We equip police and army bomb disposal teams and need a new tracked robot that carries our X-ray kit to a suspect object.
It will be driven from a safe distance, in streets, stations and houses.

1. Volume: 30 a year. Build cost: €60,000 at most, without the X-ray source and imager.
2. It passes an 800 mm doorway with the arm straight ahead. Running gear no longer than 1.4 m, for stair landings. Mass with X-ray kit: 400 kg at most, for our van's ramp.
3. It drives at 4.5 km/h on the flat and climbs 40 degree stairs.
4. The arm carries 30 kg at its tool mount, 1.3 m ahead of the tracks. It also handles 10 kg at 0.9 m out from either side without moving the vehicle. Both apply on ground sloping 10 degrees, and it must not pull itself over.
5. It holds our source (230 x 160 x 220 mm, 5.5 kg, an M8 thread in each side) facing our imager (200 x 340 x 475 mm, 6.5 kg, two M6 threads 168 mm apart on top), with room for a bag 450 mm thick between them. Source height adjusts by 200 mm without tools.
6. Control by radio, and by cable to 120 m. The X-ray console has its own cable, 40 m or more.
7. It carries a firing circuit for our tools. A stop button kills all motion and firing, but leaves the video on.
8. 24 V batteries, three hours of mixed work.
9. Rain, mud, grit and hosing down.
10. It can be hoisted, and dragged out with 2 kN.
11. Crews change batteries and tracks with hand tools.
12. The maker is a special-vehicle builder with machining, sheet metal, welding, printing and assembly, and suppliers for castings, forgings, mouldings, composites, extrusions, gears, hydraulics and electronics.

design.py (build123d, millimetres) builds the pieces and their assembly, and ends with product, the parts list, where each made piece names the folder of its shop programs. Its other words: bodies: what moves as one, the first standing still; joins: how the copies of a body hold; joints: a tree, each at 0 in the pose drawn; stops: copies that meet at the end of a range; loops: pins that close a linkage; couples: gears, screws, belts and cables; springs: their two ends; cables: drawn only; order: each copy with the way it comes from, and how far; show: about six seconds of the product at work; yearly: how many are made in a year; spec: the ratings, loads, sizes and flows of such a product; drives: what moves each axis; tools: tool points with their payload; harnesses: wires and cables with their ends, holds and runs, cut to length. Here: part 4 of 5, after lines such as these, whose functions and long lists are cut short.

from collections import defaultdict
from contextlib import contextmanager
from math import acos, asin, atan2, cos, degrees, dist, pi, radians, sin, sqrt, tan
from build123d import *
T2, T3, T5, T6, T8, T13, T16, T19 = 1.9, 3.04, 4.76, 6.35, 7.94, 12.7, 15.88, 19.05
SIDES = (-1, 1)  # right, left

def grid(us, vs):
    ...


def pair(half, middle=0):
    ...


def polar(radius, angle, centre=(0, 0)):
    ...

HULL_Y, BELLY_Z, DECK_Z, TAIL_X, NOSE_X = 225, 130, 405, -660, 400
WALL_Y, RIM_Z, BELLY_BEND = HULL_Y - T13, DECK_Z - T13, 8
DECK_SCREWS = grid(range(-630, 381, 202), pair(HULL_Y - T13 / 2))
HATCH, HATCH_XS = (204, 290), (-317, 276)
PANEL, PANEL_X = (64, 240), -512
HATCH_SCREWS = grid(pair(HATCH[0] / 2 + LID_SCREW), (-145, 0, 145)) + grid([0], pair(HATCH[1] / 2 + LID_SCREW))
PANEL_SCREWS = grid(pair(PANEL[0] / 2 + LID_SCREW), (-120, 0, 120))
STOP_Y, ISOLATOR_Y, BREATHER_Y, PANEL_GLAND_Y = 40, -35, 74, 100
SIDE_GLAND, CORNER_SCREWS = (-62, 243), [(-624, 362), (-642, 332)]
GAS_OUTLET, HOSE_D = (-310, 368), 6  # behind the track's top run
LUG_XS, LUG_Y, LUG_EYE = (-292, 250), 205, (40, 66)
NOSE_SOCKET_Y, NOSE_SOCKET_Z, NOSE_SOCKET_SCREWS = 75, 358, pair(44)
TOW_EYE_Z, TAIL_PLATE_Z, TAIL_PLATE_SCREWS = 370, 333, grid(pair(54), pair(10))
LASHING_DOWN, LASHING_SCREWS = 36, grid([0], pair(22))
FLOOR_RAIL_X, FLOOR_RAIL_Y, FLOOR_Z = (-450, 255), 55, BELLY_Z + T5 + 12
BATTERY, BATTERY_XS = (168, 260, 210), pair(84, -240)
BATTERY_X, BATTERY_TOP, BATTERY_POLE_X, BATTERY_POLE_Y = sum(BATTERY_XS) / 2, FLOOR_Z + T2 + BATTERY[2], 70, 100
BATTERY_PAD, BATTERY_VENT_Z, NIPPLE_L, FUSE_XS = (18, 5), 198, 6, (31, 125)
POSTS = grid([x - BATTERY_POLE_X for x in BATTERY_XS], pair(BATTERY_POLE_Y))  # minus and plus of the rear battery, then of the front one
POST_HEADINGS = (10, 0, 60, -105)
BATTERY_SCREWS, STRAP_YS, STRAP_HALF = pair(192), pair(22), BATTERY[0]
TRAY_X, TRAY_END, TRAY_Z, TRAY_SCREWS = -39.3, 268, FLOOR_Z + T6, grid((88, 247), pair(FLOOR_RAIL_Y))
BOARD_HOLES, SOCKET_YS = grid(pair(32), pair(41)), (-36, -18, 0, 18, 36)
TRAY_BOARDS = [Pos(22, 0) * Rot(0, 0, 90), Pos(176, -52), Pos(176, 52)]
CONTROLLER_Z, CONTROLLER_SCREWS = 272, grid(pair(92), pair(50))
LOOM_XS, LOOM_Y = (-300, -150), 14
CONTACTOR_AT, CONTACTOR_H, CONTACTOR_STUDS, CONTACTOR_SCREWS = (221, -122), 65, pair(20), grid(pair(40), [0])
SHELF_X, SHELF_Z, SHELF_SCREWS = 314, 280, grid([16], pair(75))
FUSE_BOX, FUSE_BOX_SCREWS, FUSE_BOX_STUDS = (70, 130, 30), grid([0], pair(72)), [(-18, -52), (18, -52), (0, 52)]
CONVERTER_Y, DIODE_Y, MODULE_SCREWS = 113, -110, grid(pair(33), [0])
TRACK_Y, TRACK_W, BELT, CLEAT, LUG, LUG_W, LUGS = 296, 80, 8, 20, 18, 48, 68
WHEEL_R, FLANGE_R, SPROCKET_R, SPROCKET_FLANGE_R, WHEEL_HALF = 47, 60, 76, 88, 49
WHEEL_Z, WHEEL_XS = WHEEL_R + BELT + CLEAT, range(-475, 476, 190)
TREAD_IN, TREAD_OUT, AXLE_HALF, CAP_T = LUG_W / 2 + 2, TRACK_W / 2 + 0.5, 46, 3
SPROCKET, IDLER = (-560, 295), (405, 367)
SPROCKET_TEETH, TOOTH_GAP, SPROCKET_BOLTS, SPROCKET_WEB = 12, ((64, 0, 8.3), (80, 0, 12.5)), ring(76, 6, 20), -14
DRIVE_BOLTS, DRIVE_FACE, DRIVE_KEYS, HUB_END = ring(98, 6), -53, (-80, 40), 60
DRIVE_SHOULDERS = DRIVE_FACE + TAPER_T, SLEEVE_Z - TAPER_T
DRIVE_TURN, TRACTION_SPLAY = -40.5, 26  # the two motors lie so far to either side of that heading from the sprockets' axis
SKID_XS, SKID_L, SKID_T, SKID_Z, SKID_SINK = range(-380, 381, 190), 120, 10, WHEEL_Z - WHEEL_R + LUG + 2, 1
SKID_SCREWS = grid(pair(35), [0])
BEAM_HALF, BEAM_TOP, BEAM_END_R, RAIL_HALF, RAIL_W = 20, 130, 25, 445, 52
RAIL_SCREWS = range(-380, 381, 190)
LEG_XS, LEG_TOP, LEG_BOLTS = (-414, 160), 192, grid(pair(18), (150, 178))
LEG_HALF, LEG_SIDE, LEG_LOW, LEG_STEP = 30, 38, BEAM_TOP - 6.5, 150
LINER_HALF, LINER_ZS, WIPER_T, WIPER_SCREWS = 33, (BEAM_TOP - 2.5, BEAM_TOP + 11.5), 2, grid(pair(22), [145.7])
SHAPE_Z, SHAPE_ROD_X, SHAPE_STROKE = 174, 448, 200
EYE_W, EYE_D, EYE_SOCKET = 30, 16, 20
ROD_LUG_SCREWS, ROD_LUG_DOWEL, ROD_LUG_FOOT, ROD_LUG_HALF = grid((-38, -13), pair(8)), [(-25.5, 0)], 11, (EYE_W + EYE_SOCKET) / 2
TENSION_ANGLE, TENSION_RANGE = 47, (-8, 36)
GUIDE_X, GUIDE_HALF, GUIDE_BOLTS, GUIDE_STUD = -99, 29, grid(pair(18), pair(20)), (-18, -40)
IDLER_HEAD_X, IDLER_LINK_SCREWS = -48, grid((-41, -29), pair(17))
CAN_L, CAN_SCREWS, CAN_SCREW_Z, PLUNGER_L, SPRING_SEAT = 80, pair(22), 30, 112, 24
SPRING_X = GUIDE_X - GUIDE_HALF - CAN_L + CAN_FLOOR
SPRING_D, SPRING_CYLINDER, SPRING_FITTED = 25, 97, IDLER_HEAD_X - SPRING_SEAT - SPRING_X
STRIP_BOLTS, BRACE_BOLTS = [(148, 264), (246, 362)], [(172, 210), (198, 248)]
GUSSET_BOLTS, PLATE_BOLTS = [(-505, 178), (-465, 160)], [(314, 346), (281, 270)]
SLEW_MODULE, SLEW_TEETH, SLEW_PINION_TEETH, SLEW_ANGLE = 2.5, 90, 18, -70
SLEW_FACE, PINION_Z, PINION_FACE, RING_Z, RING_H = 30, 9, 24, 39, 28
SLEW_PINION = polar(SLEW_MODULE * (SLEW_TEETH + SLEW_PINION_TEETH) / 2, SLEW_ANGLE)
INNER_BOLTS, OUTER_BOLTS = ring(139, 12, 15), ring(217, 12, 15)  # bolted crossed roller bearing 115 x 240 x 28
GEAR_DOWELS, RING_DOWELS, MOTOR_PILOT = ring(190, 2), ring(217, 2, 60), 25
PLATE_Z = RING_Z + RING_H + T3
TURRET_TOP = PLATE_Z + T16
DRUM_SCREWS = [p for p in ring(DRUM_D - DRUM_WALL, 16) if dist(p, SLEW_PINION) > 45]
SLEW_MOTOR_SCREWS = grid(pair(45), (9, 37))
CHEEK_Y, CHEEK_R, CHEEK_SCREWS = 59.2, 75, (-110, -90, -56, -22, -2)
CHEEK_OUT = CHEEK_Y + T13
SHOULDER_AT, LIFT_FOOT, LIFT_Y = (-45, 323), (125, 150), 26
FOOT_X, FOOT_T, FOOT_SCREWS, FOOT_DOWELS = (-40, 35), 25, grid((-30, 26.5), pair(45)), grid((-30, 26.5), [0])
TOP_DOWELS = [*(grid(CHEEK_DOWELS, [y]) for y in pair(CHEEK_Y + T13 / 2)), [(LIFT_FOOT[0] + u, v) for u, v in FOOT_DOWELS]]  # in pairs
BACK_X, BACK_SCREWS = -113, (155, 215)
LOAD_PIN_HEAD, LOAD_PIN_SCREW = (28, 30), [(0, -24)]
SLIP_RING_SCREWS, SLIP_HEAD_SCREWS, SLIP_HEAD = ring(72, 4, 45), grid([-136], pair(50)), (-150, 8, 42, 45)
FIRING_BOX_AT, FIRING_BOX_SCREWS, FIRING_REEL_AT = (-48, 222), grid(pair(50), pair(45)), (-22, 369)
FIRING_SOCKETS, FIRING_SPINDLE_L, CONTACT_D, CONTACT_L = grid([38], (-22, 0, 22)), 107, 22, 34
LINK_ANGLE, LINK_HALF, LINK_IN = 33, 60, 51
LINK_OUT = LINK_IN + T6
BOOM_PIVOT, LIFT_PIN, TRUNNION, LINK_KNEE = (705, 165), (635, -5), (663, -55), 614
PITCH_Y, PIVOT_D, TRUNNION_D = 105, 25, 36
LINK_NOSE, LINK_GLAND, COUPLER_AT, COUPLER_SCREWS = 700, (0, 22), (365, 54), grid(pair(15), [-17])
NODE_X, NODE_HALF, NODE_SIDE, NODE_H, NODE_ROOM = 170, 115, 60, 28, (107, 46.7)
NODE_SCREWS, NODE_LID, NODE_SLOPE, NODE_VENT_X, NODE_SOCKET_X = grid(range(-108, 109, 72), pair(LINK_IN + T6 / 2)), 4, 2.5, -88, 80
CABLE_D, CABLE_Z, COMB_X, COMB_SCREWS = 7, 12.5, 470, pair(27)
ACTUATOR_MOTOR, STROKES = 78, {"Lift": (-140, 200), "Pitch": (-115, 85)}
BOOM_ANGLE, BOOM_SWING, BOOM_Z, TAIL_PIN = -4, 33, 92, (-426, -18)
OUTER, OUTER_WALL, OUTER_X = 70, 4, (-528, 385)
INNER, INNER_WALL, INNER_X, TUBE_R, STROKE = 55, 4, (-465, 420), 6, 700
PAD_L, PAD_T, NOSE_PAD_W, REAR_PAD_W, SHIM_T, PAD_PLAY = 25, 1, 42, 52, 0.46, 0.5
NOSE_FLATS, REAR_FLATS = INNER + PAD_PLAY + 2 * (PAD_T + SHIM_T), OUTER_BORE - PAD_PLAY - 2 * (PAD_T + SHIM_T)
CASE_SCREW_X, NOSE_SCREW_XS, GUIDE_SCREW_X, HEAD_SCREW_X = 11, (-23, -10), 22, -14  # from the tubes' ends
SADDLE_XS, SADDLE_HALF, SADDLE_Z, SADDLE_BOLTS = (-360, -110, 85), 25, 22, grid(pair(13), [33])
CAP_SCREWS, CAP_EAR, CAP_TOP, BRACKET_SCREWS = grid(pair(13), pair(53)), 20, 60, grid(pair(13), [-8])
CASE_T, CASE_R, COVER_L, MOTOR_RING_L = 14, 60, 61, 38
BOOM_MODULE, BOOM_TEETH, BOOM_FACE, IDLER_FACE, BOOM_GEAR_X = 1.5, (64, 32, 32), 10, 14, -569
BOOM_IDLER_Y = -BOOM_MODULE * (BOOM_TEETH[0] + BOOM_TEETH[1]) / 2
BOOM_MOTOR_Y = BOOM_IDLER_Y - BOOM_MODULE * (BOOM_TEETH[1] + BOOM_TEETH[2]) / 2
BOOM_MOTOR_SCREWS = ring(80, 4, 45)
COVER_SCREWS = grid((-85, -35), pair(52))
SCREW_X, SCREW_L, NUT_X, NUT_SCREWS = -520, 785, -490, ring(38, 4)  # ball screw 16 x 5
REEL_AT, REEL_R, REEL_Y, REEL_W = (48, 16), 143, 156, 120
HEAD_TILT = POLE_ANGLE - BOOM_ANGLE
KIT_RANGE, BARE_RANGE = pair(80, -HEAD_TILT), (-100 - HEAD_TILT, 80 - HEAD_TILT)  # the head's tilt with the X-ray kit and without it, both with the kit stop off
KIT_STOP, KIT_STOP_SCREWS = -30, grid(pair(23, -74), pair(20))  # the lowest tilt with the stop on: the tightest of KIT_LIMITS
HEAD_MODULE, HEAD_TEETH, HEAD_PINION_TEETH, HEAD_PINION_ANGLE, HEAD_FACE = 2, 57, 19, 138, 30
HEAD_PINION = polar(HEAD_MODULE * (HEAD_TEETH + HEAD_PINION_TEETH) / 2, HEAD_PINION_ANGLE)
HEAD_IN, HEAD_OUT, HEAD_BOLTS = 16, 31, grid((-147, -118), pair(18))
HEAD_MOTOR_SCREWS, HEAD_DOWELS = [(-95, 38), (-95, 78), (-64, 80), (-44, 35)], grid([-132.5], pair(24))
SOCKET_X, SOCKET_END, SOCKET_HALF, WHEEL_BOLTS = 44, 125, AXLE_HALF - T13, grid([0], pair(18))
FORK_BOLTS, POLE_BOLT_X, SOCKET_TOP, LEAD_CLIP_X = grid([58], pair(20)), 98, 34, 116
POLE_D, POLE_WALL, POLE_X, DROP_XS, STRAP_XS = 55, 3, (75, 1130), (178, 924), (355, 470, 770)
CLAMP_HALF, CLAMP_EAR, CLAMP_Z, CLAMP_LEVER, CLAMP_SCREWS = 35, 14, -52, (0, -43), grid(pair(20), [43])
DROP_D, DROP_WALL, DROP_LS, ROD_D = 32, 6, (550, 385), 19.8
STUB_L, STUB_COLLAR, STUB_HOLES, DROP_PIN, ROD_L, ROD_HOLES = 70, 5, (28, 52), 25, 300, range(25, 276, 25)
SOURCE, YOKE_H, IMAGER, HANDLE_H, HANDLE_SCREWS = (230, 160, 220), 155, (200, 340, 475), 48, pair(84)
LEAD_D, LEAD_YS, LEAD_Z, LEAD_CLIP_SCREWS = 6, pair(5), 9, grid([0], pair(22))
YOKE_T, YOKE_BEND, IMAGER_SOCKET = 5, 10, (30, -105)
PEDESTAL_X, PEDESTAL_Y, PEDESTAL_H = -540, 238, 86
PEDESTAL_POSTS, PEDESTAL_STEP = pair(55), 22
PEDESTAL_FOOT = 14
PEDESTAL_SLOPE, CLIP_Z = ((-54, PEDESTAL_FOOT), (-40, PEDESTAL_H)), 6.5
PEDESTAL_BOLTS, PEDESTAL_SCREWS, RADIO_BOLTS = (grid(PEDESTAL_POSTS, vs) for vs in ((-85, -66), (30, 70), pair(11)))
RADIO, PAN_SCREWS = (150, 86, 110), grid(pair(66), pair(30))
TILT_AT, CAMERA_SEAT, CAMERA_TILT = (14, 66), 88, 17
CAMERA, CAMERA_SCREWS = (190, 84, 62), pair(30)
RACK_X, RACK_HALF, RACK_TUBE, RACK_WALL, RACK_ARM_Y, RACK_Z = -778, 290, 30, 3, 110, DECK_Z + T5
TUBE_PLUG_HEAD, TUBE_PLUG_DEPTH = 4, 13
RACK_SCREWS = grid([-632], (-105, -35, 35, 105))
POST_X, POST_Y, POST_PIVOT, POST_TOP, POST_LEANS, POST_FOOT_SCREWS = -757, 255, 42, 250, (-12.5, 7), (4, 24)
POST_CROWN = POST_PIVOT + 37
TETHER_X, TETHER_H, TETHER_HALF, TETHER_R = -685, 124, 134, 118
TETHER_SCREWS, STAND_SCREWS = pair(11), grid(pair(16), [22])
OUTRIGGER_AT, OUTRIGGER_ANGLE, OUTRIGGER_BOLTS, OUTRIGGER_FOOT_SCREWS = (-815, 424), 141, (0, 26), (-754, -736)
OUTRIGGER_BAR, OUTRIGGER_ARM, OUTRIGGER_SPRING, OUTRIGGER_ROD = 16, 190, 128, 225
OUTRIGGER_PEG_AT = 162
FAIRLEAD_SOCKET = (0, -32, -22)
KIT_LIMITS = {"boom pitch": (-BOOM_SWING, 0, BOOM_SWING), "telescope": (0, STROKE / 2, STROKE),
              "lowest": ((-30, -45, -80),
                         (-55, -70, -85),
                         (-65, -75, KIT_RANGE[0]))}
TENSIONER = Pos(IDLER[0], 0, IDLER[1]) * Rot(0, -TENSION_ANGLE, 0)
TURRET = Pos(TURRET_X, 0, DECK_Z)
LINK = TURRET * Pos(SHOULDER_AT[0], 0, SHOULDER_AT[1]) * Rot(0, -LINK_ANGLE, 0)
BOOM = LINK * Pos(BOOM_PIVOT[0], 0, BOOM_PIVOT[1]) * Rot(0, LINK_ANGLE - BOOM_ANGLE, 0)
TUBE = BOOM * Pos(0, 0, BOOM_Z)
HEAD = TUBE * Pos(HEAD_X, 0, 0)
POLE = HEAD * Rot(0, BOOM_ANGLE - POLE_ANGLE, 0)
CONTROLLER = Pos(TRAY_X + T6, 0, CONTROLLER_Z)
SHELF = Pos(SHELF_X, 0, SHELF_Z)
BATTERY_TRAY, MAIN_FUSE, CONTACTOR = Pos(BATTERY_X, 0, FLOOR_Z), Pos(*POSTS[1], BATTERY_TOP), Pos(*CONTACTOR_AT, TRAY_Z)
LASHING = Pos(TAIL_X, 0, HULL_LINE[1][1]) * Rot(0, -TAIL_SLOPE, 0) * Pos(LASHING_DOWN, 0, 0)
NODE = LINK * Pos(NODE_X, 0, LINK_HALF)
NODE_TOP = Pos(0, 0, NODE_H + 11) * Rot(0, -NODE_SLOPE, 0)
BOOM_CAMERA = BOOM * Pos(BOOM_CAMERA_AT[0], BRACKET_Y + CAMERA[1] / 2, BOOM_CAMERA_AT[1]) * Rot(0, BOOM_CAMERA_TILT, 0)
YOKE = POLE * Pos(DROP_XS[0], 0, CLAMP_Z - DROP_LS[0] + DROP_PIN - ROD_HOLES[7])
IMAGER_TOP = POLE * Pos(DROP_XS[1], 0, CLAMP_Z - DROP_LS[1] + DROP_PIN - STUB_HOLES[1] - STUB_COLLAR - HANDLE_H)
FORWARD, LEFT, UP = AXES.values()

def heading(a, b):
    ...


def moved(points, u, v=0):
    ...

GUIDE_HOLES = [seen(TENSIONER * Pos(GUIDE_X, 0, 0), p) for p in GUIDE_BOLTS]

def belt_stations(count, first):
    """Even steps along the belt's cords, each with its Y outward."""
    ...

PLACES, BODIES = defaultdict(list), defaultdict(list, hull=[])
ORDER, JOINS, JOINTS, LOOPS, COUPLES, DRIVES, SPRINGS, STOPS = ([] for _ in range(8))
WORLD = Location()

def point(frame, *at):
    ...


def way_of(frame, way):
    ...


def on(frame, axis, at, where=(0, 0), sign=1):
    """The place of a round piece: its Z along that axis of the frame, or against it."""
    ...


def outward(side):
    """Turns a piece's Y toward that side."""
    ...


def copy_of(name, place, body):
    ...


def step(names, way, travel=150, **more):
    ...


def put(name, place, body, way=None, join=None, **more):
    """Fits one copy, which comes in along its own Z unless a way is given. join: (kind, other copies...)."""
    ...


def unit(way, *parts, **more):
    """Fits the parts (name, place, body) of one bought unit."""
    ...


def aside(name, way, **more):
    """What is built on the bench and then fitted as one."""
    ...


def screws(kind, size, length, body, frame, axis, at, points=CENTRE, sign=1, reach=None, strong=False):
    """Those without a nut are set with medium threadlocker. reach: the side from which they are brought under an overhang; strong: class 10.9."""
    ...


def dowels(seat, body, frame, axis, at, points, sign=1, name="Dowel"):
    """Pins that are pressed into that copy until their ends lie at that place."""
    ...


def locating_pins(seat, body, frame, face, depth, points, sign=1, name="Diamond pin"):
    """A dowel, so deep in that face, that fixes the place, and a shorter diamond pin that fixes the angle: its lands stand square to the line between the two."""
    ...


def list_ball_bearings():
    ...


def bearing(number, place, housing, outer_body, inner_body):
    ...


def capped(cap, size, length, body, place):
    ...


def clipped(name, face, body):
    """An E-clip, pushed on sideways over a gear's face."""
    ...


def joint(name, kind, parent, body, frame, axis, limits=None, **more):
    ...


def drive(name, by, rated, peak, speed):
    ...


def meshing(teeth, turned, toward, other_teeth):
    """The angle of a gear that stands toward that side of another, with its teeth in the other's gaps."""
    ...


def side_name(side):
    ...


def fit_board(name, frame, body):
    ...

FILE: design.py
def fit_hull():
    """A TIG-welded aluminium tub. The deck and all that is bolted through are bedded in polysulphide, which isn't drawn"""
    belly = put("Belly", WORLD, "hull")
    put("Tow bar", Pos(TAIL_X + T5, 0, TOW_EYE_Z), "hull", FORWARD, ("weld", belly))
    put("Shelf ledge", WORLD, "hull", -FORWARD, ("weld", belly))
    for side in SIDES:
        put("Floor rail", Pos(0, side * FLOOR_RAIL_Y, FLOOR_Z), "hull", join=("weld", belly))
    for side in SIDES:
        put("Hull side", Pos(0, side * (HULL_Y - T13 / 2), 0), "hull", LEFT * side, ("weld", belly))
    for side in SIDES:
        put("Cable gland", on(WORLD, "Y", side * HULL_Y, SIDE_GLAND, side), "hull")
        put("Gas outlet", on(WORLD, "Y", side * HULL_Y, GAS_OUTLET, side), "hull")
        for where in CORNER_SCREWS:
            capped("Axle cap", 8, 16, "hull", on(WORLD, "Y", side * HULL_Y, where, side))
        for x in LOOM_XS:
            put("Loom comb", Pos(x, side * WALL_Y, 0) * outward(side), "hull", LEFT * -side, ("glue", f"Hull side-{1 + (side > 0)}"))
        socket = Pos(NOSE_X, side * NOSE_SOCKET_Y, NOSE_SOCKET_Z)
        put("Charge socket" if side > 0 else "Nose socket", socket, "hull", FORWARD)
        screws("Cap", 4, 10, "hull", socket, "X", 5, grid(NOSE_SOCKET_SCREWS, [0]))
    put("Tow eye", on(WORLD, "X", TAIL_X, (0, TOW_EYE_Z), -1), "hull")
    put("Tail plate", Pos(TAIL_X, 0, TAIL_PLATE_Z), "hull", -FORWARD)
    screws("Button", 3, 6, "hull", Pos(TAIL_X, 0, TAIL_PLATE_Z), "X", -T2, TAIL_PLATE_SCREWS, -1)
    put("Lashing ring", LASHING, "hull", way_of(LASHING, -UP))
    screws("Button", 5, 10, "hull", LASHING, "Z", -4, LASHING_SCREWS, -1)


def sprocket_angle():
    """Sets the sprocket's teeth between the belt's lugs."""
    lug = min((at.position for at in belt_stations(LUGS, 0)), key=lambda p: dist((p.X, p.Y), polar(SPROCKET_R, 150, SPROCKET)))
    return heading(SPROCKET, (lug.X, lug.Y))


def fit_track_drive(side):
    body, out = f"{side_name(side)} sprocket", LEFT * side
    seat, turning = (on(WORLD, "Y", side * HULL_Y, SPROCKET, side) * Rot(0, 0, -side * angle) for angle in (DRIVE_TURN, sprocket_angle()))
    with aside(f"{side_name(side)} drive", -out, path=[out * -90, UP * 250]):
        housing = put("Drive housing", seat, "hull")
        races = [bearing("30206", on(seat, "Z", DRIVE_SHOULDERS[0], sign=-1), housing, "hull", body)]
        put("Drive spacer", seat, body)
        races += [bearing("30206", on(seat, "Z", DRIVE_SHOULDERS[1]), housing, "hull", body)]
        put("Shaft seal", seat * Pos(0, 0, 12), "hull", join=("press", housing))
        shaft = put("Drive shaft", turning, body, -out, ("press", *races))
        put("Seal sleeve", seat, body, join=("press", shaft))
        for radius, z in zip((12, 15), DRIVE_KEYS):
            put("Drive key", turning * Pos(radius - 4, 0, z) * Rot(0, 90, 0), body, join=("press", shaft))
    flange = Pos(0, 0, DRIVE_FACE)
    motor = unit(-out, ("Traction motor", seat * flange, "hull"), ("Traction output", turning * flange, body), path=[out * -48, FORWARD * 10, UP * 300])
    screws("Cap", 8, 70, "hull", seat, "Z", 0, DRIVE_BOLTS)
    put("Sprocket hub", turning, body)
    capped("Pivot cap", 10, 25, body, turning * Pos(0, 0, HUB_END))
    joint(f"{side_name(side)} track", "hinge", "hull", body, Pos(seat.position), LEFT)
    # Low gear, 1.6 km/h: a turn on the spot takes 79 N m, stairs of 45 degrees 116; the controller caps the torque. High gear runs 5 km/h.
    drive(f"{side_name(side)} track", motor, 120, 135, 320)
    return turning * Pos(0, 0, TRACK_Y - HULL_Y)


def fit_wheel(body, parent, housing, where, side):
    """The inner disc on an axle that turns in the beam or the idler's head; the outer disc follows the track."""
    middle = on(WORLD, "Y", side * TRACK_Y, where, side)
    inboard, outboard = (on(middle, "Z", sign * (BEAM_HALF - 12), sign=sign) for sign in SIDES)
    races = [bearing("6004", inboard, housing, parent, body)]
    with aside(body, LEFT * -side):  # a tube anvil backs the inner ring through the empty outboard seat
        axle = put("Axle", middle, body)
        put("Wheel disc", middle * Rot(180, 0, 0), body, LEFT * side, ("press", axle))
    races.append(bearing("6004", outboard, housing, parent, body))  # pressed on both rings at once, with the axle's head on the anvil
    JOINS.extend([axle, race, "press"] for race in races)
    joint(body, "hinge", parent, body, Pos(middle.position), LEFT)
    return body, axle, middle


def fit_beam(side):
    body, out = f"{side_name(side)} beam", LEFT * side
    middle = Pos(0, side * TRACK_Y, 0)
    with aside(body, out):
        beam = put("Wheel beam", middle, body)
        put("Slide rail", middle * Pos(0, 0, BEAM_TOP), body)
        screws("Countersunk", 8, 25, body, middle, "Z", BEAM_TOP + T8, grid(RAIL_SCREWS, [0]))
        lug = middle * Pos(SHAPE_ROD_X, 0, 0)
        dowels(beam, body, lug, "Z", BEAM_TOP - 12, ROD_LUG_DOWEL, name="Long dowel")
        put("Rod lug", lug * Pos(0, 0, SHAPE_Z), body)
        screws("Cap", 8, 35, body, lug, "Z", BEAM_TOP + T8 + ROD_LUG_FOOT, ROD_LUG_SCREWS)
        step([copy_of("Skid", middle * Pos(x, 0, SKID_Z), body) for x in SKID_XS], -UP)
        screws("Countersunk", 6, 20, body, middle, "Z", SKID_Z + SKID_SINK, [p for x in SKID_XS for p in moved(SKID_SCREWS, x)], -1)
        for x in LEG_XS[::-1]:
            with aside(f"{side_name(side)} {'front' if x > 0 else 'rear'} leg", -FORWARD, path=[FORWARD * (-600 - x)]):
                put("Slide leg", Pos(x, side * HULL_Y, 0) * outward(side), "hull")
                put("Slide liner", middle * Pos(x, 0, 0), "hull", FORWARD)
                for face in (middle * Pos(x, 0, 0) * outward(sign) * Pos(LEG_HALF, 0, 0) for sign in SIDES):
                    for layer in ("Slide wiper", "Wiper plate"):
                        put(layer, face, "hull", way_of(face, FORWARD))
                    screws("Cap", 4, 10, "hull", face, "X", WIPER_T + T2, WIPER_SCREWS)
        wheels = [fit_wheel(f"{side_name(side)} wheel {k}", body, beam, (x, WHEEL_Z), side) for k, x in enumerate(WHEEL_XS, 1)]
    screws("Cap", 8, 30, "hull", WORLD, "Y", side * WALL_Y, [(x + u, z) for x in LEG_XS for u, z in LEG_BOLTS], -side)
    put("Leg gusset", Pos(0, side * (HULL_Y + T13 / 2), 0), "hull", -FORWARD)
    screws("Button", 8, 25, "hull", WORLD, "Y", side * (HULL_Y + T13), GUSSET_BOLTS, side)
    return wheels


def fit_tensioner(side):
    body, out = f"{side_name(side)} tensioner", LEFT * side
    frame = Pos(0, side * TRACK_Y, 0) * TENSIONER
    along = way_of(frame, FORWARD)
    put("Tensioner plate", Pos(0, side * (HULL_Y + T13 / 2), 0), "hull", out)
    screws("Button", 8, 25, "hull", WORLD, "Y", side * (HULL_Y + T13), PLATE_BOLTS, side)
    layer = Pos(0, side * (HULL_Y + 1.5 * T13), 0)
    (x0, z0), (x1, z1) = STRIP_BOLTS
    put("Plate strip", layer * Pos((x0 + x1) / 2, 0, (z0 + z1) / 2) * Rot(0, -heading(*STRIP_BOLTS), 0), "hull", out)
    put("Leg brace", layer, "hull", out)
    screws("Button", 8, 35, "hull", WORLD, "Y", side * (HULL_Y + 2 * T13), STRIP_BOLTS + BRACE_BOLTS, side)
    with aside(body, out):
        head = put("Idler head", frame, body)
        put("Plunger", on(frame, "X", IDLER_HEAD_X, sign=-1), body)
        screws("Cap", 10, 30, body, frame, "X", IDLER_HEAD_X - 12, sign=-1)
        link = put("Idler link", frame * Pos(0, side * (BEAM_HALF + T3 / 2), 0), body, out)
        screws("Button", 5, 12, body, frame, "Y", side * (BEAM_HALF + T3), IDLER_LINK_SCREWS, side)
        put("Tensioner guide", frame * Pos(GUIDE_X, 0, 0) * outward(side), "hull", -along)
        stud = put("Guide screw", on(frame, "Y", side * 15, (GUIDE_X + GUIDE_STUD[0], GUIDE_STUD[1]), side), "hull")
        spring = put("Tension spring", on(frame, "X", SPRING_X), "hull", -along)
        can = on(frame, "X", GUIDE_X - GUIDE_HALF, sign=-1)
        put("Spring can", can, "hull")
        screws("Cap", 5, 40, "hull", can, "Z", CAN_SCREW_Z, grid([0], CAN_SCREWS))
        idler = fit_wheel(f"{side_name(side)} idler", body, head, IDLER, side)
    screws("Cap", 8, 40, "hull", WORLD, "Y", side * WALL_Y, GUIDE_HOLES, -side)
    joint(body, "slide", "hull", body, frame * Pos(GUIDE_X, 0, 0), FORWARD, TENSION_RANGE)  # the track's pull holds it against the spring
    STOPS.extend({"joint": body, "at": end, "between": [link, stud]} for end in TENSION_RANGE)
    SPRINGS.append({"copy": spring, "from": ["hull", point(frame, SPRING_X, 0, 0)], "to": [body, point(frame, SPRING_X + SPRING_FITTED, 0, 0)]})
    return idler


def fit_running_gear(side, wheels):
    name, out = side_name(side), LEFT * side
    hub = fit_track_drive(side)
    case, ram = (Pos(x, side * TRACK_Y, SHAPE_Z) for x in (LEG_XS[0], SHAPE_ROD_X))
    actuator = unit(out, ("Shape actuator", case, "hull"), ("Shape rod", ram, f"{name} beam"), path=[UP * 40, out * 150])
    for eye, depth, body in ((case, EYE_W / 2 + EYE_SOCKET, "hull"), (ram, ROD_LUG_HALF, f"{name} beam")):
        put("Eye screw", on(eye, "Y", -side * depth, sign=side), body)
    put("Eye nut", on(ram, "Y", -side * ROD_LUG_HALF, sign=-side), f"{name} beam", travel=30)
    joint(f"{name} shape", "slide", "hull", f"{name} beam", Pos(0, side * TRACK_Y, BEAM_TOP), FORWARD, (-SHAPE_STROKE, 0))
    drive(f"{name} shape", actuator, 6000, 6000, 15)
    wheels.append(fit_tensioner(side))
    loop = Pos(0, side * TRACK_Y, 0) * Rot(90, 0, 0)
    with aside(f"{name} belt", out):
        cord = put("Track cord", loop, "hull")
        track = put("Track", loop, "hull", join=("overmould", cord), in_place="poured")
    sprocket = put("Sprocket", hub, f"{name} sprocket")
    screws("Cap", 8, 30, f"{name} sprocket", hub, "Z", SPROCKET_WEB, SPROCKET_BOLTS)
    for wheel, axle, middle in wheels:
        disc = put("Wheel disc", middle, wheel)
        capped("Axle cap", 8, 20, wheel, middle * Pos(0, 0, AXLE_HALF))
        COUPLES.append({"follows": wheel, "drive": f"{name} track", "between": [disc, sprocket], "belt": track})


def fit_electrics():
    with aside("electronics", UP, path=[UP * 300]):
        put("Electronics tray", WORLD, "hull")
        for name, place in zip(("Control board", "Drive board", "Drive board"), TRAY_BOARDS):
            fit_board(name, Pos(0, 0, TRAY_Z) * place, "hull")
        put("Traction controller", CONTROLLER, "hull", FORWARD)
        screws("Cap", 5, 12, "hull", CONTROLLER, "X", 5, CONTROLLER_SCREWS)
        put("Contactor", CONTACTOR, "hull")
        screws("Cap", 5, 12, "hull", CONTACTOR, "Z", 5, CONTACTOR_SCREWS)
    screws("Button", 6, 16, "hull", WORLD, "Z", TRAY_Z, TRAY_SCREWS)
    put("Fuse shelf", SHELF, "hull")
    screws("Cap", 5, 12, "hull", SHELF, "Z", 0, SHELF_SCREWS)
    for name, y, points in (("Fuse box", 0, FUSE_BOX_SCREWS), ("Converter", CONVERTER_Y, MODULE_SCREWS), ("Bypass diode", DIODE_Y, MODULE_SCREWS)):
        put(name, SHELF * Pos(0, y, 0), "hull")
        screws("Cap", 4, 10, "hull", SHELF * Pos(0, y, 0), "Z", 5, points)
    batteries = [put("Battery", Pos(x, 0, FLOOR_Z + T2) * Rot(0, 0, 180), "hull") for x in BATTERY_XS]  # all four posts under the hatch, 168 apart or more
    for y in STRAP_YS:
        put("Battery strap", BATTERY_TRAY * Pos(0, y, 0), "hull", join=("tie", "Battery tray-1", *batteries), in_place="threaded")  # buckled
    put("Main fuse", MAIN_FUSE, "hull")
    put("Post nut", MAIN_FUSE * Pos(0, 0, BATTERY_PAD[1] + 2), "hull")
    step([copy_of("Post nut", Pos(*POSTS[k], BATTERY_TOP + BATTERY_PAD[1] + 2), "hull") for k in (0, 2, 3)], UP)  # on the cables' lugs
    for k, (post, angle) in enumerate(zip(POSTS, POST_HEADINGS)):
        put("Terminal boot", Pos(*post, BATTERY_TOP) * Rot(0, 0, angle), "hull", join=("clamp", batteries[k // 2]))


def fit_turret():
    top = TURRET * Pos(0, 0, TURRET_TOP)
    locating_pins("Deck-1", "hull", TURRET, 0, 8, GEAR_DOWELS)
    gear = put("Slew gear", TURRET, "hull")
    with aside("turret", UP):
        plate = put("Turret plate", TURRET * Pos(0, 0, PLATE_Z), "turret")
        for points in TOP_DOWELS:
            locating_pins(plate, "turret", top, 0, 10, points)
        locating_pins(plate, "turret", TURRET, PLATE_Z, 9, RING_DOWELS, -1, "Ring diamond pin")
        put("Socket head", top, "turret", join=("glue", plate))  # a sealant that peels; the screws carry the load
        screws("Cap", 6, 20, "turret", top, "Z", 6, SLIP_HEAD_SCREWS)
        shaft = TURRET * Pos(*SLEW_PINION, PINION_Z) * Rot(0, 0, meshing(SLEW_TEETH, 0, SLEW_ANGLE, SLEW_PINION_TEETH))
        motor = unit(UP, ("Slew motor", top * Pos(*SLEW_PINION), "turret"), ("Slew motor shaft", shaft, "slew pinion"))
        screws("Cap", 6, 20, "turret", top * Pos(*SLEW_PINION), "Z", 8, SLEW_MOTOR_SCREWS)
        for side in SIDES:
            put("Turret cheek", TURRET * Pos(0, side * (CHEEK_Y + T13 / 2), 0), "turret")
        screws("Countersunk", 8, 35, "turret", TURRET, "Z", PLATE_Z, grid(CHEEK_SCREWS, pair(CHEEK_Y + T13 / 2)), -1, strong=True)
        put("Actuator foot", TURRET * Pos(LIFT_FOOT[0], 0, LIFT_FOOT[1]), "turret")
        screws("Cap", 10, 40, "turret", top * Pos(LIFT_FOOT[0], 0, 0), "Z", FOOT_T, FOOT_SCREWS, strong=True)
        put("Slew spacer", TURRET * Pos(0, 0, RING_Z + RING_H), "turret", -UP)
        race = TURRET * Pos(0, 0, RING_Z)
        unit(-UP, ("Slew outer ring", race, "turret"), ("Slew inner ring", race, "hull"))
        screws("Cap", 8, 35, "turret", race, "Z", 8.6, OUTER_BOLTS, -1)
        pinion = put("Slew pinion", shaft, "slew pinion", -UP)
        capped("Axle cap", 8, 20, "slew pinion", shaft * Rot(180, 0, 0))
        drum = put("Turret drum", TURRET, "turret", -UP)
        screws("Cap", 4, 25, "turret", top, "Z", 0, DRUM_SCREWS)
        put("Turret seal", TURRET, "turret", -UP, ("glue", drum))
    screws("Cap", 8, 70, "hull", TURRET, "Z", -T13, INNER_BOLTS, -1)
    under = TURRET * Pos(0, 0, -T13)
    unit(-UP, ("Slip ring stator", under, "hull"), ("Slip ring rotor", under, "turret"))
    screws("Cap", 5, 16, "hull", under, "Z", -4, SLIP_RING_SCREWS, -1)
    put("Turret back", TURRET * Pos(BACK_X, 0, 0), "turret", -FORWARD)
    for side in SIDES:
        screws("Button", 6, 25, "turret", TURRET, "Y", side * CHEEK_OUT, grid([BACK_X], BACK_SCREWS), side)
    joint("turret", "hinge", "hull", "turret", race, UP, (-180, 180))
    joint("slew pinion", "hinge", "turret", "slew pinion", shaft, UP)
    COUPLES.append({"follows": "slew pinion", "drive": "turret", "ratio": SLEW_TEETH / SLEW_PINION_TEETH, "between": [pinion, gear]})
    drive("turret", motor, 300, 390, 12)  # a slope of 10 degrees takes 260 N m; peak at 8 A

def fit_pedestal(side):
    name = side_name(side)
    foot = Pos(PEDESTAL_X, side * PEDESTAL_Y, DECK_Z)
    frame = foot * outward(side)
    with aside(f"{name} pedestal", UP):
        for x in PEDESTAL_POSTS:
            put("Pedestal post", frame * Pos(x, 0, 0), "hull")
        slope = Pos(side * PEDESTAL_POSTS[0], *PEDESTAL_SLOPE[0]) * Rot(heading(*PEDESTAL_SLOPE), 0, 0)
        put("Cable clip", frame * slope * Pos(0, dist(*PEDESTAL_SLOPE) / 2, 0), "hull", join=("glue", f"Pedestal post-{2 + (side > 0)}"))
        put("Radio", foot * Pos(0, 0, PEDESTAL_H), "hull")
        screws("Cap", 6, 80, "hull", frame, "Z", PEDESTAL_STEP, RADIO_BOLTS, -1)
    screws("Button", 8, 25, "hull", frame, "Z", PEDESTAL_FOOT, PEDESTAL_BOLTS)
    put("Pedestal plate", frame * Pos(0, RADIO[1] / 2, 0), "hull", LEFT * side)
    screws("Countersunk", 6, 20, "hull", frame, "Y", RADIO[1] / 2, PEDESTAL_SCREWS)
    base, tilt, camera = camera_frames(side)
    parts = unit(UP, ("Pan base", base, "hull"), ("Pan body", base, f"{name} pan body"), ("Tilt yoke", tilt, f"{name} camera"))
    screws("Button", 6, 16, "hull", base, "Z", 5, PAN_SCREWS, reach=LEFT * side)
    put("Camera", camera, f"{name} camera")
    screws("Button", 6, 12, f"{name} camera", tilt, "Z", CAMERA_SEAT - 4, grid(CAMERA_SCREWS, [0]), -1)
    joint(f"{name} pan", "hinge", "hull", f"{name} pan body", base, UP, (-175, 175))
    joint(f"{name} tilt", "hinge", f"{name} pan body", f"{name} camera", tilt, LEFT, pair(55, -CAMERA_TILT))
    drive(f"{name} pan", parts[:2], 3, 5, 30)
    drive(f"{name} tilt", parts[1:], 3, 5, 30)


def camera_frames(side):
    base = Pos(PEDESTAL_X, side * PEDESTAL_Y, DECK_Z + PEDESTAL_H + RADIO[2])
    tilt = base * Pos(TILT_AT[0], 0, TILT_AT[1]) * Rot(0, CAMERA_TILT, 0)
    return base, tilt, tilt * Pos(0, 0, CAMERA_SEAT + CAMERA[2] / 2)


def fit_deck():
    with aside("deck", UP):
        deck = put("Deck", Pos(0, 0, DECK_Z), "hull")
        bars = [Pos(x, 0, DECK_Z) * outward(side) for x, side in zip(LUG_XS, SIDES)]
        for frame in bars:
            for y in pair(LUG_Y):
                put("Lifting lug", frame * Pos(0, y, 0), "hull", join=("weld", deck))
        fit_turret()
    JOINS.extend([deck, rim, "glue"] for rim in ("Hull side-1", "Hull side-2", "Belly-1"))  # a sealant that peels; the screws carry the load
    screws("Countersunk", 6, 25, "hull", WORLD, "Z", DECK_Z, DECK_SCREWS)
    for side in SIDES:
        fit_pedestal(side)
    panel = Pos(PANEL_X, 0, DECK_Z)
    with aside("switch panel", UP):
        put("Switch panel", panel, "hull")
        put("Panel seal", panel, "hull", -UP)
        put("Breather", panel * Pos(0, BREATHER_Y, T5), "hull")
        put("Stop button", panel * Pos(0, STOP_Y, T5), "hull")
        put("Panel nut", on(panel, "Z", 0, (0, STOP_Y), -1), "hull")
        put("Isolator", panel * Pos(0, ISOLATOR_Y, 0), "hull", -UP)
        put("Panel nut", panel * Pos(0, ISOLATOR_Y, T5), "hull")
        for y in pair(PANEL_GLAND_Y):
            put("Cable gland", panel * Pos(0, y, T5), "hull")
    screws("Button", 6, 12, "hull", panel, "Z", T5, PANEL_SCREWS)
    for x in HATCH_XS:
        hatch = Pos(x, 0, DECK_Z)
        with aside("front hatch" if x > 0 else "rear hatch", UP):
            put("Hatch cover", hatch, "hull")
            put("Hatch seal", hatch, "hull", -UP)
        screws("Button", 6, 12, "hull", hatch, "Z", T5, HATCH_SCREWS)
    for frame in bars:
        put("Lifting bar", on(frame, "Y", 0, LUG_EYE), "hull", UP)
        for side in SIDES:
            screws("Button", 8, 25, "hull", frame, "Y", side * (LUG_Y + T13 / 2), [LUG_EYE], side)


def fit_pin(name, body, frame, where=(0, 0)):
    half, cap = (CHEEK_OUT, ("Pivot cap", 10, 25)) if name == "Pivot pin" else (LINK_OUT, ("Axle cap", 8, 20))
    put(name, on(frame, "Y", 0, where), body, -LEFT)
    capped(*cap, body, on(frame, "Y", half, where))


def fit_cylinder(kind, side, parent, driven, base, tip, roll, way):
    """An electric cylinder between two eyes: it swings on its parent, and its rod closes the loop."""
    name = f"{side_name(side)} {kind.lower()}"
    lean = Rot(0, -heading((base.X, base.Z), (tip.X, tip.Z)), 0)
    case, ram = Pos(base) * lean, Pos(tip) * lean
    parts = unit(way, (f"{kind} actuator", case * Rot(roll, 0, 0), f"{name} case"), (f"{kind} rod", ram, f"{name} rod"))
    joint(f"{name} eye", "hinge", parent, f"{name} case", case, LEFT)
    joint(f"{name} stroke", "slide", f"{name} case", f"{name} rod", case * Pos(300, 0, 0), FORWARD, STROKES[kind])
    LOOPS.append({"between": [f"{name} rod", driven], "at": tip, "axis": LEFT})
    return parts


def fit_link():
    for side in SIDES:
        base, tip = point(TURRET, LIFT_FOOT[0], side * LIFT_Y, LIFT_FOOT[1]), point(LINK, LIFT_PIN[0], side * LIFT_Y, LIFT_PIN[1])
        parts = fit_cylinder("Lift", side, "turret", "link", base, tip, -90 * side, UP)
    pin = on(TURRET, "Y", 0, LIFT_FOOT, -1)
    put("Load pin", pin, "turret", LEFT)
    screws("Cap", 5, 12, "turret", pin, "Z", -LINK_OUT - CAP_T, LOAD_PIN_SCREW, -1)
    capped("Axle cap", 8, 20, "turret", pin * Pos(0, 0, LINK_OUT))
    with aside("link", UP):
        top = put("Link top", LINK, "link")
        plates = [put("Link side", LINK * Pos(0, side * (LINK_IN + T6 / 2), 0), "link", LEFT * side, ("weld", top)) for side in SIDES]
        bosses = [put("Link boss", on(LINK, "Y", 0, p), "link", join=("weld", *plates)) for p in ((0, 0), BOOM_PIVOT)]
        put("Trunnion bar", on(LINK, "Y", 0, TRUNNION), "link", join=("weld", *plates))
        put("Link floor", LINK * Pos(10, 0, -LINK_HALF), "link", way_of(LINK, -UP), ("weld", *plates))
        put("Link nose", LINK, "link", way_of(LINK, FORWARD), ("weld", *plates))
        put("Panel coupler", on(LINK, "X", LINK_NOSE, LINK_GLAND), "link")
        coupler = LINK * Pos(COUPLER_AT[0], -LINK_OUT, COUPLER_AT[1])
        put("Line coupler", coupler, "link", -LEFT)
        screws("Cap", 4, 10, "link", coupler, "Y", -4, COUPLER_SCREWS, -1)
        for boss, where in zip(bosses, ((0, 0), BOOM_PIVOT)):
            for side in SIDES:
                put("Pivot bush", on(LINK, "Y", side * LINK_OUT, where, side), "link", join=("press", boss))
        fit_board("Drive board", NODE, "link")
        with aside("node box", way_of(NODE, UP)):
            box = put("Node box", NODE, "link")
            for y in SOCKET_YS:
                put("Node gland", on(NODE, "X", NODE_HALF, (y, CABLE_Z)), "link")
            put("Trunk gland", on(NODE, "X", -NODE_HALF, (0, NODE_H / 2), -1), "link")
            put("Port cap", on(NODE, "Y", -NODE_SIDE, (NODE_SOCKET_X, CABLE_Z), -1), "link")
        JOINS.append([box, top, "glue"])
    fit_pin("Pivot pin", "turret", LINK)
    fit_pin("Eye pin", "link", LINK, LIFT_PIN)
    joint("shoulder", "hinge", "turret", "link", LINK, -LEFT, (-LINK_ANGLE, 90 - LINK_ANGLE))
    drive("shoulder", parts, 1840, 1840, 6)  # both cylinders on their shortest lever, 132; one is named for the two
    box = TURRET * Pos(FIRING_BOX_AT[0], -CHEEK_OUT, FIRING_BOX_AT[1])
    put("Firing box", box, "turret", -LEFT)
    screws("Cap", 5, 40, "turret", box, "Y", -30, FIRING_BOX_SCREWS, -1)
    spindle = on(TURRET, "Y", -CHEEK_OUT, FIRING_REEL_AT, -1)
    put("Firing reel spindle", spindle, "turret")
    washer = put("Drag washer", spindle * Pos(0, 0, 8.2), "turret")
    reel = spindle * Pos(0, 0, 10.2)
    contact = spindle * Pos(0, 0, FIRING_SPINDLE_L)
    unit(-LEFT, ("Firing reel", reel, "firing reel"), ("Firing cable pack", reel, "firing reel"), ("Firing reel contact", contact, "turret"))
    screws("Cap", 8, 120, "turret", contact, "Z", CAP_T)
    joint("firing reel", "hinge", "turret", "firing reel", reel, UP, holds_by=[washer, "Firing reel-1"])


def face_screws(size, length, body, x, outside):
    for k in range(4):
        screws("Button", size, length, body, TUBE * Rot(45 + 90 * k, 0, 0), "Z", outside / 2, [(x, 0)])


def guide_pads(guide, body, x, flats, shim, pad, inside=False):
    for k in range(4):
        face = TUBE * Rot(45 + 90 * k, 0, 0) * Pos(x, 0, flats / 2) * Rot(180 * inside, 0, 0)
        way = way_of(face, -FORWARD if inside else UP)
        under = put(shim, face, body, way, ("glue", guide))
        put(pad, face * Pos(0, 0, SHIM_T), body, way, ("glue", under))


def fit_telescope():
    ahead, corner = way_of(TUBE, FORWARD), TUBE * Rot(45, 0, 0)
    rear = TUBE * Pos(OUTER_X[0], 0, 0)
    put("Outer tube", corner, "boom")
    with aside("inner tube", -ahead, path=[ahead * -1000]):
        guide = put("Rear guide", TUBE * Pos(INNER_X[0], 0, 0), "slider")
        guide_pads(guide, "slider", INNER_X[0], REAR_FLATS, "Rear shim", "Rear pad")
        spindle = on(TUBE, "X", SCREW_X)
        screw, nut = unit(-ahead, ("Ball screw", spindle, "ball screw"), ("Ball nut", on(TUBE, "X", NUT_X), "slider"), path=[ahead * -850])
        screws("Cap", 5, 25, "slider", TUBE, "X", NUT_X - 10, NUT_SCREWS, -1)
        steady = put("Screw steady", spindle * Pos(0, 0, SCREW_L), "ball screw")
        put("Lock nut", spindle * Pos(0, 0, SCREW_L + 11), "ball screw")
        put("Inner tube", corner, "slider", path=[ahead * 850])
        face_screws(4, 16, "slider", INNER_X[0] + GUIDE_SCREW_X, INNER)
    with aside("nose guide", ahead):
        guide_pads(put("Nose guide", TUBE * Pos(OUTER_X[1], 0, 0), "boom"), "boom", OUTER_X[1], NOSE_FLATS, "Nose shim", "Guide pad", inside=True)
    for x in NOSE_SCREW_XS:
        face_screws(3, 5, "boom", OUTER_X[1] + x, OUTER)
    with aside("gear case", -ahead):
        case = put("Gear case", rear, "boom")
        bearing("7001", on(rear, "X", 0), case, "boom", "ball screw")
        put("Screw spacer", on(rear, "X", 0), "ball screw", -ahead)
        bearing("7001", on(rear, "X", 8 - CASE_T, sign=-1), case, "boom", "ball screw")
    face_screws(6, 12, "boom", OUTER_X[0] + CASE_SCREW_X, OUTER)
    put("Bearing nut", on(rear, "X", -CASE_T, sign=-1), "ball screw")
    seat = on(rear, "X", 0, (BOOM_MOTOR_Y, 0))
    put("Motor ring", seat, "boom")
    idler_angle = meshing(BOOM_TEETH[0], 0, 180, BOOM_TEETH[1])
    shaft = on(TUBE, "X", BOOM_GEAR_X, (BOOM_MOTOR_Y, 0)) * Rot(0, 0, meshing(BOOM_TEETH[1], idler_angle, 180, BOOM_TEETH[2]))
    motor = unit(ahead, ("Boom motor", seat * Pos(0, 0, MOTOR_RING_L), "boom"), ("Boom motor shaft", shaft, "boom motor"))
    screws("Cap", 6, 60, "boom", seat, "Z", -CASE_T, BOOM_MOTOR_SCREWS, -1)
    idler = on(rear, "X", -CASE_T - 29.9, (BOOM_IDLER_Y, 0)) * Rot(0, 0, idler_angle)
    gears = [put("Screw gear", on(TUBE, "X", BOOM_GEAR_X), "ball screw", -ahead),
             put("Idler gear", idler, "idler gear", -ahead),
             put("Motor gear", shaft, "boom motor", -ahead)]
    for y, body in ((0, "ball screw"), (BOOM_MOTOR_Y, "boom motor")):
        clipped("Gear clip", on(TUBE, "X", BOOM_GEAR_X, (y, 0), -1), body)
    put("Idler screw", on(rear, "X", -CASE_T, (BOOM_IDLER_Y, 0), -1), "boom")
    with aside("gear cover", -ahead):
        cover = put("Gear cover", rear * Pos(-CASE_T, 0, 0), "boom")
        for where in COVER_SCREWS:
            put("Insert", on(rear, "X", -CASE_T, where), "boom", join=("press", cover))  # set hot
    screws("Cap", 4, 20, "boom", rear, "X", 0, COVER_SCREWS)
    joint("telescope", "slide", "boom", "slider", TUBE, FORWARD, (0, STROKE))
    STOPS.append({"joint": "telescope", "at": STROKE, "between": [guide, steady]})
    for body, frame in (("ball screw", spindle), ("idler gear", idler), ("boom motor", shaft)):
        joint(body, "hinge", "boom", body, frame, UP)
    COUPLES.extend([{"follows": "ball screw", "drive": "telescope", "ratio": -360 / 5, "between": [screw, nut], "unit": True},
                    {"follows": "idler gear", "drive": "ball screw", "ratio": -BOOM_TEETH[0] / BOOM_TEETH[1], "between": [gears[1], gears[0]]},
                    {"follows": "boom motor", "drive": "idler gear", "ratio": -BOOM_TEETH[1] / BOOM_TEETH[2], "between": [gears[2], gears[1]]}])
    drive("telescope", motor, 2700, 3400, 40)  # fully out and loaded, the pads drag with 1300 N; peak at 8 A


def fit_head():
    ahead = way_of(HEAD, FORWARD)
    stock = put("Head block", HEAD, "slider", ahead)
    face_screws(8, 16, "slider", INNER_X[1] + HEAD_SCREW_X, INNER)
    shaft = on(HEAD, "Y", HEAD_FACE / 2, HEAD_PINION, -1) * Rot(0, 0, meshing(HEAD_TEETH, HEAD_TILT, HEAD_PINION_ANGLE, HEAD_PINION_TEETH))
    races = []
    for side, name in zip(SIDES, ("Motor cheek", "Head cheek")):
        dowels(stock, "slider", HEAD, "Y", side * (HEAD_IN - 10), HEAD_DOWELS, side)
        with aside(name.lower(), LEFT * side):
            races.append(bearing("6004", on(HEAD, "Y", side * (HEAD_IN + 12), sign=-side), put(name, HEAD, "slider"), "slider", "head"))
        screws("Button", 8, 30, "slider", HEAD, "Y", side * HEAD_OUT, HEAD_BOLTS, side)
        if side < 0:
            motor = unit(-LEFT, ("Head gearbox", HEAD, "slider"), ("Head motor shaft", shaft, "head pinion"), ("Head motor", on(HEAD, "X", -104, (-68, 82), -1), "slider"))
            screws("Cap", 6, 60, "slider", HEAD, "Y", -HEAD_OUT - 48, HEAD_MOTOR_SCREWS, -1)
            gears = [put("Head pinion", shaft, "head pinion", LEFT), put("Head wheel", on(POLE, "Y", 0, sign=-1), "head", LEFT)]
            clipped("Pinion clip", on(HEAD, "Y", HEAD_FACE / 2, HEAD_PINION), "head pinion")
    put("Pole socket", POLE, "head", way_of(POLE, FORWARD))
    screws("Cap", 8, 40, "head", POLE, "X", POLE_X[0] - 9, WHEEL_BOLTS)
    right_fork, left_fork = (copy_of("Head fork", POLE * Pos(0, side * (AXLE_HALF - T13 / 2), 0), "head") for side in SIDES)
    step([left_fork], LEFT)
    put("Head axle", on(POLE, "Y", 0, sign=-1), "head", LEFT, ("press", *races))  # a tube anvil on the right inner ring backs the wheel's hub and the left one
    step([right_fork], -LEFT)  # the axle lines up wheel and forks before these are screwed together
    for side in SIDES:
        screws("Button", 8, 25, "head", POLE, "Y", side * AXLE_HALF, FORK_BOLTS, side)
    capped("Axle cap", 8, 20, "head", on(POLE, "Y", -AXLE_HALF, sign=-1))
    stop = put("Kit stop", HEAD, "slider", LEFT)
    screws("Button", 10, 25, "slider", HEAD, "Y", HEAD_OUT + T13, KIT_STOP_SCREWS)
    joint("head tilt", "hinge", "slider", "head", HEAD, -LEFT, (KIT_STOP, KIT_RANGE[1]), soft_limits=KIT_LIMITS, range_without_kit=BARE_RANGE)
    STOPS.append({"joint": "head tilt", "at": KIT_STOP, "between": [stop, left_fork]})
    joint("head pinion", "hinge", "slider", "head pinion", shaft, UP, holds_by=motor[:2])
    COUPLES.append({"follows": "head pinion", "drive": "head tilt", "ratio": -HEAD_TEETH / HEAD_PINION_TEETH, "between": gears})
    drive("head tilt", motor[:2], 200, 260, 12)


def fit_boom():
    above = way_of(BOOM, UP)
    with aside("cradle", above):
        for side in SIDES:
            put("Cradle plate", BOOM * Pos(0, side * (CHEEK_Y + T13 / 2), 0), "boom", LEFT * side)
            if side < 0:
                put("Tail bar", on(BOOM, "Y", 0, TAIL_PIN), "boom")
                step([copy_of("Boom saddle", TUBE * Pos(x, 0, 0), "boom") for x in SADDLE_XS], LEFT)
            screws("Button", 8, 30, "boom", BOOM, "Y", side * CHEEK_OUT, [(x + u, v) for x in SADDLE_XS for u, v in SADDLE_BOLTS], side)
    fit_pin("Pivot pin", "boom", BOOM)
    for side in SIDES:
        base, tip = point(LINK, TRUNNION[0], side * PITCH_Y, TRUNNION[1]), point(BOOM, TAIL_PIN[0], side * PITCH_Y, TAIL_PIN[1])
        parts = fit_cylinder("Pitch", side, "link", "boom", base, tip, 0, LEFT * side)
        for eye, body in ((base, "link"), (tip, "boom")):
            put("Eye screw", on(Pos(eye), "Y", -side * (EYE_W / 2 + EYE_SOCKET), sign=side), body)
    joint("boom pitch", "hinge", "link", "boom", BOOM, -LEFT, pair(BOOM_SWING))  # from where the lever gets too short to where the rods are in
    drive("boom pitch", parts, 1000, 1000, 6)  # both cylinders on their shortest lever, 84; one is named for the two
    with aside("telescope", above):
        fit_telescope()
        fit_head()
    for x in SADDLE_XS:
        put("Boom cap", TUBE * Pos(x, 0, 0), "boom", join=("clamp", "Outer tube-1"))
        screws("Cap", 6, 40, "boom", TUBE * Pos(x, 0, 0), "Z", CAP_EAR, CAP_SCREWS)
    bracket = TUBE * Pos(SADDLE_XS[2], 0, CAP_TOP)
    put("Camera bracket", bracket, "boom")
    screws("Button", 5, 12, "boom", bracket, "Z", T3, BRACKET_SCREWS)
    put("Camera", BOOM_CAMERA, "boom", LEFT)
    screws("Button", 6, 12, "boom", BOOM_CAMERA, "Y", -CAMERA[1] / 2 - T3, grid(CAMERA_SCREWS, [0]), -1)
    stud = on(BOOM, "Y", -CHEEK_OUT, REEL_AT, -1)
    reel = stud * Pos(0, 0, REEL_Y - CHEEK_OUT)
    unit(-LEFT, ("Reel frame", stud, "boom"), ("Reel drum", reel, "cable reel"), ("Reel cable pack", reel, "cable reel"),
         ("Reel knob", reel * Pos(*polar(120, 135), REEL_W - 3), "cable reel"))
    joint("cable reel", "hinge", "boom", "cable reel", reel, UP, holds_by=["Reel frame-1", "Reel drum-1"])


def post_frame(side):
    return Pos(POST_X, side * POST_Y, RACK_Z + POST_PIVOT) * Rot(0, POST_LEANS[side > 0], 0)


def fit_rack():
    with aside("rack", UP):
        plate = put("Rack plate", Pos(0, 0, DECK_Z), "hull")
        tube = put("Rack tube", on(WORLD, "Y", 0, (RACK_X, DECK_Z - RACK_TUBE / 2)), "hull", -UP, ("weld", plate))
        for y in pair(RACK_ARM_Y):
            put("Rack arm", on(WORLD, "X", RACK_X, (y, DECK_Z - RACK_TUBE / 2)), "hull", -UP, ("weld", plate, tube))
        for side in SIDES:
            put("Tube plug", on(WORLD, "Y", side * (RACK_HALF - TUBE_PLUG_HEAD), (RACK_X, DECK_Z - RACK_TUBE / 2), side), "hull", join=("press", tube))  # after painting
            bracket = Pos(POST_X, side * (POST_Y + (RACK_TUBE + T19) / 2), RACK_Z)
            put("Post bracket", bracket, "hull")
            put("Wing screw", bracket * Pos(0, 0, POST_CROWN), "hull")
            screws("Button", 6, 16, "hull", bracket, "Z", -T5, grid(POST_FOOT_SCREWS, [0]), -1)
        foot = Pos(0, (OUTRIGGER_BAR + T19) / 2, 0)
        put("Outrigger foot", foot, "hull")
        screws("Button", 6, 16, "hull", foot, "Z", DECK_Z, grid(OUTRIGGER_FOOT_SCREWS, [0]), -1)
    screws("Button", 8, 16, "hull", WORLD, "Z", RACK_Z, RACK_SCREWS)
    for side, names in zip(SIDES, (["Mast", "Radome"], ["Whip aerial"])):
        frame = post_frame(side)
        with aside(f"{side_name(side)} aerial", UP):
            post = put("Aerial post", frame * outward(side), "hull")
            put("Aerial plate", frame * Pos(0, 0, POST_TOP), "hull", join=("weld", post))
            unit(way_of(frame, UP), *[(name, frame * Pos(0, 0, POST_TOP + T5), "hull") for name in names])
        screws("Cap", 8, 20, "hull", frame, "Y", side * (RACK_TUBE / 2 - RACK_WALL), sign=-side, reach=-FORWARD)
    drum = on(WORLD, "Y", 0, (TETHER_X, RACK_Z + TETHER_H))
    stands = [Pos(TETHER_X, side * TETHER_HALF, RACK_Z) * outward(side) for side in SIDES]
    with aside("tether", UP):
        parts = unit(UP, ("Tether hub", drum, "hull"), *[(name, drum, "tether drum") for name in ("Tether drum", "Fibre pack", "Tether cover")])
        for stand in stands:
            put("Tether stand", stand, "hull", way_of(stand, LEFT))
            screws("Button", 6, 16, "hull", stand, "Y", T3, grid(TETHER_SCREWS, [TETHER_H]))
    for stand in stands:
        screws("Button", 6, 16, "hull", stand, "Z", T3, STAND_SCREWS)
        step([copy_of("Stand nut", on(stand, "Z", -T5, p, -1), "hull") for p in STAND_SCREWS], -UP, 20)
    joint("tether drum", "hinge", "hull", "tether drum", drum, UP, holds_by=parts[:2])
    arm = Pos(OUTRIGGER_AT[0], 0, OUTRIGGER_AT[1]) * Rot(0, 90 - OUTRIGGER_ANGLE, 0)
    with aside("outrigger", -LEFT):
        put("Outrigger arm", arm, "hull")
        put("Outrigger peg", on(arm, "X", OUTRIGGER_BAR / 2 + 2, (0, OUTRIGGER_PEG_AT)), "hull")
        screws("Button", 6, 30, "hull", arm, "X", -OUTRIGGER_BAR / 2 - 2, [(0, OUTRIGGER_PEG_AT)], -1)
    screws("Button", 6, 30, "hull", arm, "Y", -OUTRIGGER_BAR / 2, grid([0], OUTRIGGER_BOLTS), -1)
    put("Outrigger spring", arm * Pos(0, 0, OUTRIGGER_ARM), "hull")
    tip = arm * Pos(0, 0, OUTRIGGER_ARM + OUTRIGGER_SPRING)
    bar = put("Outrigger rod", tip, "hull")
    funnel = Plane(point(tip, 0, 0, OUTRIGGER_ROD), x_dir=-LEFT, z_dir=-FORWARD).location * Pos(-Vector(FAIRLEAD_SOCKET))
    put("Fairlead", funnel, "hull", way_of(arm, UP), ("glue", bar))


def wing_bolts(frame, heights):
    screws("Cap", 6, 45, "head", frame, "X", DROP_D / 2, grid([0], heights))
    step([copy_of("Wing nut", on(frame, "X", -DROP_D / 2, (0, z), -1), "head") for z in heights], way_of(frame, -FORWARD))


def fit_carrier():
    ahead, below = way_of(POLE, FORWARD), way_of(POLE, -UP)
    pole = put("Pole", POLE, "head", ahead)
    screws("Cap", 10, 110, "head", POLE, "Y", -AXLE_HALF, [(POLE_BOLT_X, 0)], -1)
    put("Lock nut", on(POLE, "Y", AXLE_HALF, (POLE_BOLT_X, 0)), "head")
    put("Pole plug", on(POLE, "X", POLE_X[1]), "head", join=("glue", pole))
    for x in STRAP_XS:
        put("Cable strap", POLE * Pos(x, 0, 0), "head", join=("tie", pole), in_place="tied")  # buckled
    for x, turn, tube in zip(DROP_XS, (0, 180), ("Source tube", "Imager tube")):
        clamp, drop = POLE * Pos(x, 0, 0) * Rot(0, 0, turn), POLE * Pos(x, 0, CLAMP_Z)
        with aside(tube.lower(), below):
            put("Clamp saddle", clamp, "head")
            put("Drop stub", drop * Rot(180, 0, 0), "head")
            screws("Cap", 10, 20, "head", drop, "Z", 13)
            put(tube, drop, "head", below)
            wing_bolts(drop, [-z for z in STUB_HOLES])
        put("Clamp cap", clamp, "head", join=("clamp", pole))
        screws("Cap", 6, 30, "head", clamp, "Z", CLAMP_EAR, CLAMP_SCREWS)
        put("Clamp lever", clamp * Pos(*CLAMP_LEVER, CLAMP_EAR), "head")
    with aside("source", below):
        put("Drop rod", YOKE, "head")
        put("Source yoke", YOKE, "head", below)
        screws("Button", 8, 16, "head", YOKE, "Z", -YOKE_T, sign=-1)
        put("X ray source", YOKE * Pos(0, 0, -YOKE_H), "head", below)
        for side in SIDES:
            put("Yoke knob", on(YOKE, "Y", side * (SOURCE[1] / 2 + YOKE_T), (0, -YOKE_H), side), "head")
    with aside("imager", below):
        put("Drop stub", IMAGER_TOP * Pos(0, 0, HANDLE_H + STUB_COLLAR), "head")
        put("Imager handle", IMAGER_TOP, "head", below)
        screws("Button", 10, 20, "head", IMAGER_TOP, "Z", HANDLE_H - T5, sign=-1)
        unit(below, ("Imager", IMAGER_TOP, "head"), ("Imager screen", IMAGER_TOP, "head"))
        screws("Button", 6, 16, "head", IMAGER_TOP, "Z", T5, grid(HANDLE_SCREWS, [0]))
    for x, length in zip(DROP_XS, DROP_LS):
        wing_bolts(POLE * Pos(x, 0, CLAMP_Z), [DROP_PIN - length])


def copies(name, piece):
    return [place * piece for place in PLACES[name]]


list_ball_bearings()
fit_hull()
road_wheels = [fit_beam(hand) for hand in SIDES]
put("Battery tray", BATTERY_TRAY, "hull")
screws("Button", 6, 12, "hull", BATTERY_TRAY, "Z", T2, grid(BATTERY_SCREWS, pair(FLOOR_RAIL_Y)))
for hand, row in zip(SIDES, road_wheels):
    fit_running_gear(hand, row)
fit_electrics()
fit_deck()
fit_link()
fit_boom()
fit_rack()
fit_carrier()
cable_comb = LINK * Pos(COMB_X, 0, LINK_HALF)
put("Cable comb", cable_comb, "link")
screws("Cap", 4, 25, "link", cable_comb, "Z", CABLE_Z + 8, grid([0], COMB_SCREWS))
lead_clip = POLE * Pos(LEAD_CLIP_X, 0, SOCKET_TOP)
put("Lead clip", lead_clip, "head")
screws("Button", 5, 12, "head", lead_clip, "Z", 4, LEAD_CLIP_SCREWS)
put("Node seal", NODE, "link")
put("Node cover", NODE, "link")
screws("Cap", 3, 40, "link", NODE, "Z", NODE_H + NODE_LID, NODE_SCREWS)
put("Node vent", NODE * NODE_TOP * Pos(NODE_VENT_X, 0, 0), "link", join=("glue", "Node cover-1"))


# ---------------------------------------------------------------- Wiring
# Battery rail, 24 V 75 A: two 12 V 75 Ah batteries > 200 A fuse on the plus post > isolator > contactor, all in 35 mm2. Each post has a boot.
# Charging, 20 A: the left nose socket > its own 25 A fuse > the pack, with the isolator off. Hoses lead the batteries' gas overboard.
# Drive rail, 24 V, behind the contactor: traction controller (2 x 35 A), and each drive board (22 A) by a 25 A blade fuse and 4 mm2.
# Logic rail, 24 V, before the contactor: 3 A blade fuse > control board and contactor coil; 10 A blade fuse > converter.
# Camera rail, 12 V 10 A, of which 6 A are used: converter > self-resetting fuses on the control board > each radio, boom camera with load pin, nose socket.
# The blade fuses lie under the front hatch. Each drive board holds a motor to 8 A and its four to 22 A.
# The stop button's first contact, like the watchdog, drops the contactor; its second blocks the traction bridges and closes their brakes.
# The bypass diode, on a 25 A fuse, leads what a running motor returns past the open contactor to the battery. Video stays on.
# Traction motors, their encoders, brakes and gear shifts: traction controller, by a phase cable and a signal cable each.
# Drive board-1: right shape and lift cylinders and the slew motor. Drive board-2: left shape and lift cylinders.
# Drive board-3, on the link and fed through the slip ring: both pitch cylinders, boom motor and head motor.
# The firing unit has power only while a spare brake output of drive board-2 arms it, so it is dead whenever the contactor is open.
# Each motor's cable has three pairs: the motor's leads, the brake with its return, and a screened 4-20 mA loop for the position sensor.
# The load pin reports by CAN; the socket head taps the trunk's bus for it.
# Bus cables have three screened twisted pairs: 12 V, CAN at 125 kbit/s (ended on the control board and in the boom camera), and balanced video.
# All pictures leave by the right radio, which has the video aerial and the fibre: its own camera's, and the one that two relays on the
# control board pick from the boom camera, the nose socket and the left camera, which the left radio puts out on its video pair.
# Each radio feeds its pan and tilt unit, and through that its camera. Supply, bus, motor and firing plugs are of different kinds.
# The X-ray kit is fed and worked from the operator's own console, by the line that pays off the orange reel.

HARNESSES, SLEEVE = [], "numbered yellow sleeve"
BUS_NETS, CAN_NETS = ["+12V", "CANH", "VIDP", "GND", "CANL", "VIDN"], [None, "CANH", None, "GND", "CANL", None]
FUSE_WAYS = dict(zip(("diode", "Drive board-1", "trunk", "Drive board-2", "control", "converter"), range(-50, 51, 20)))
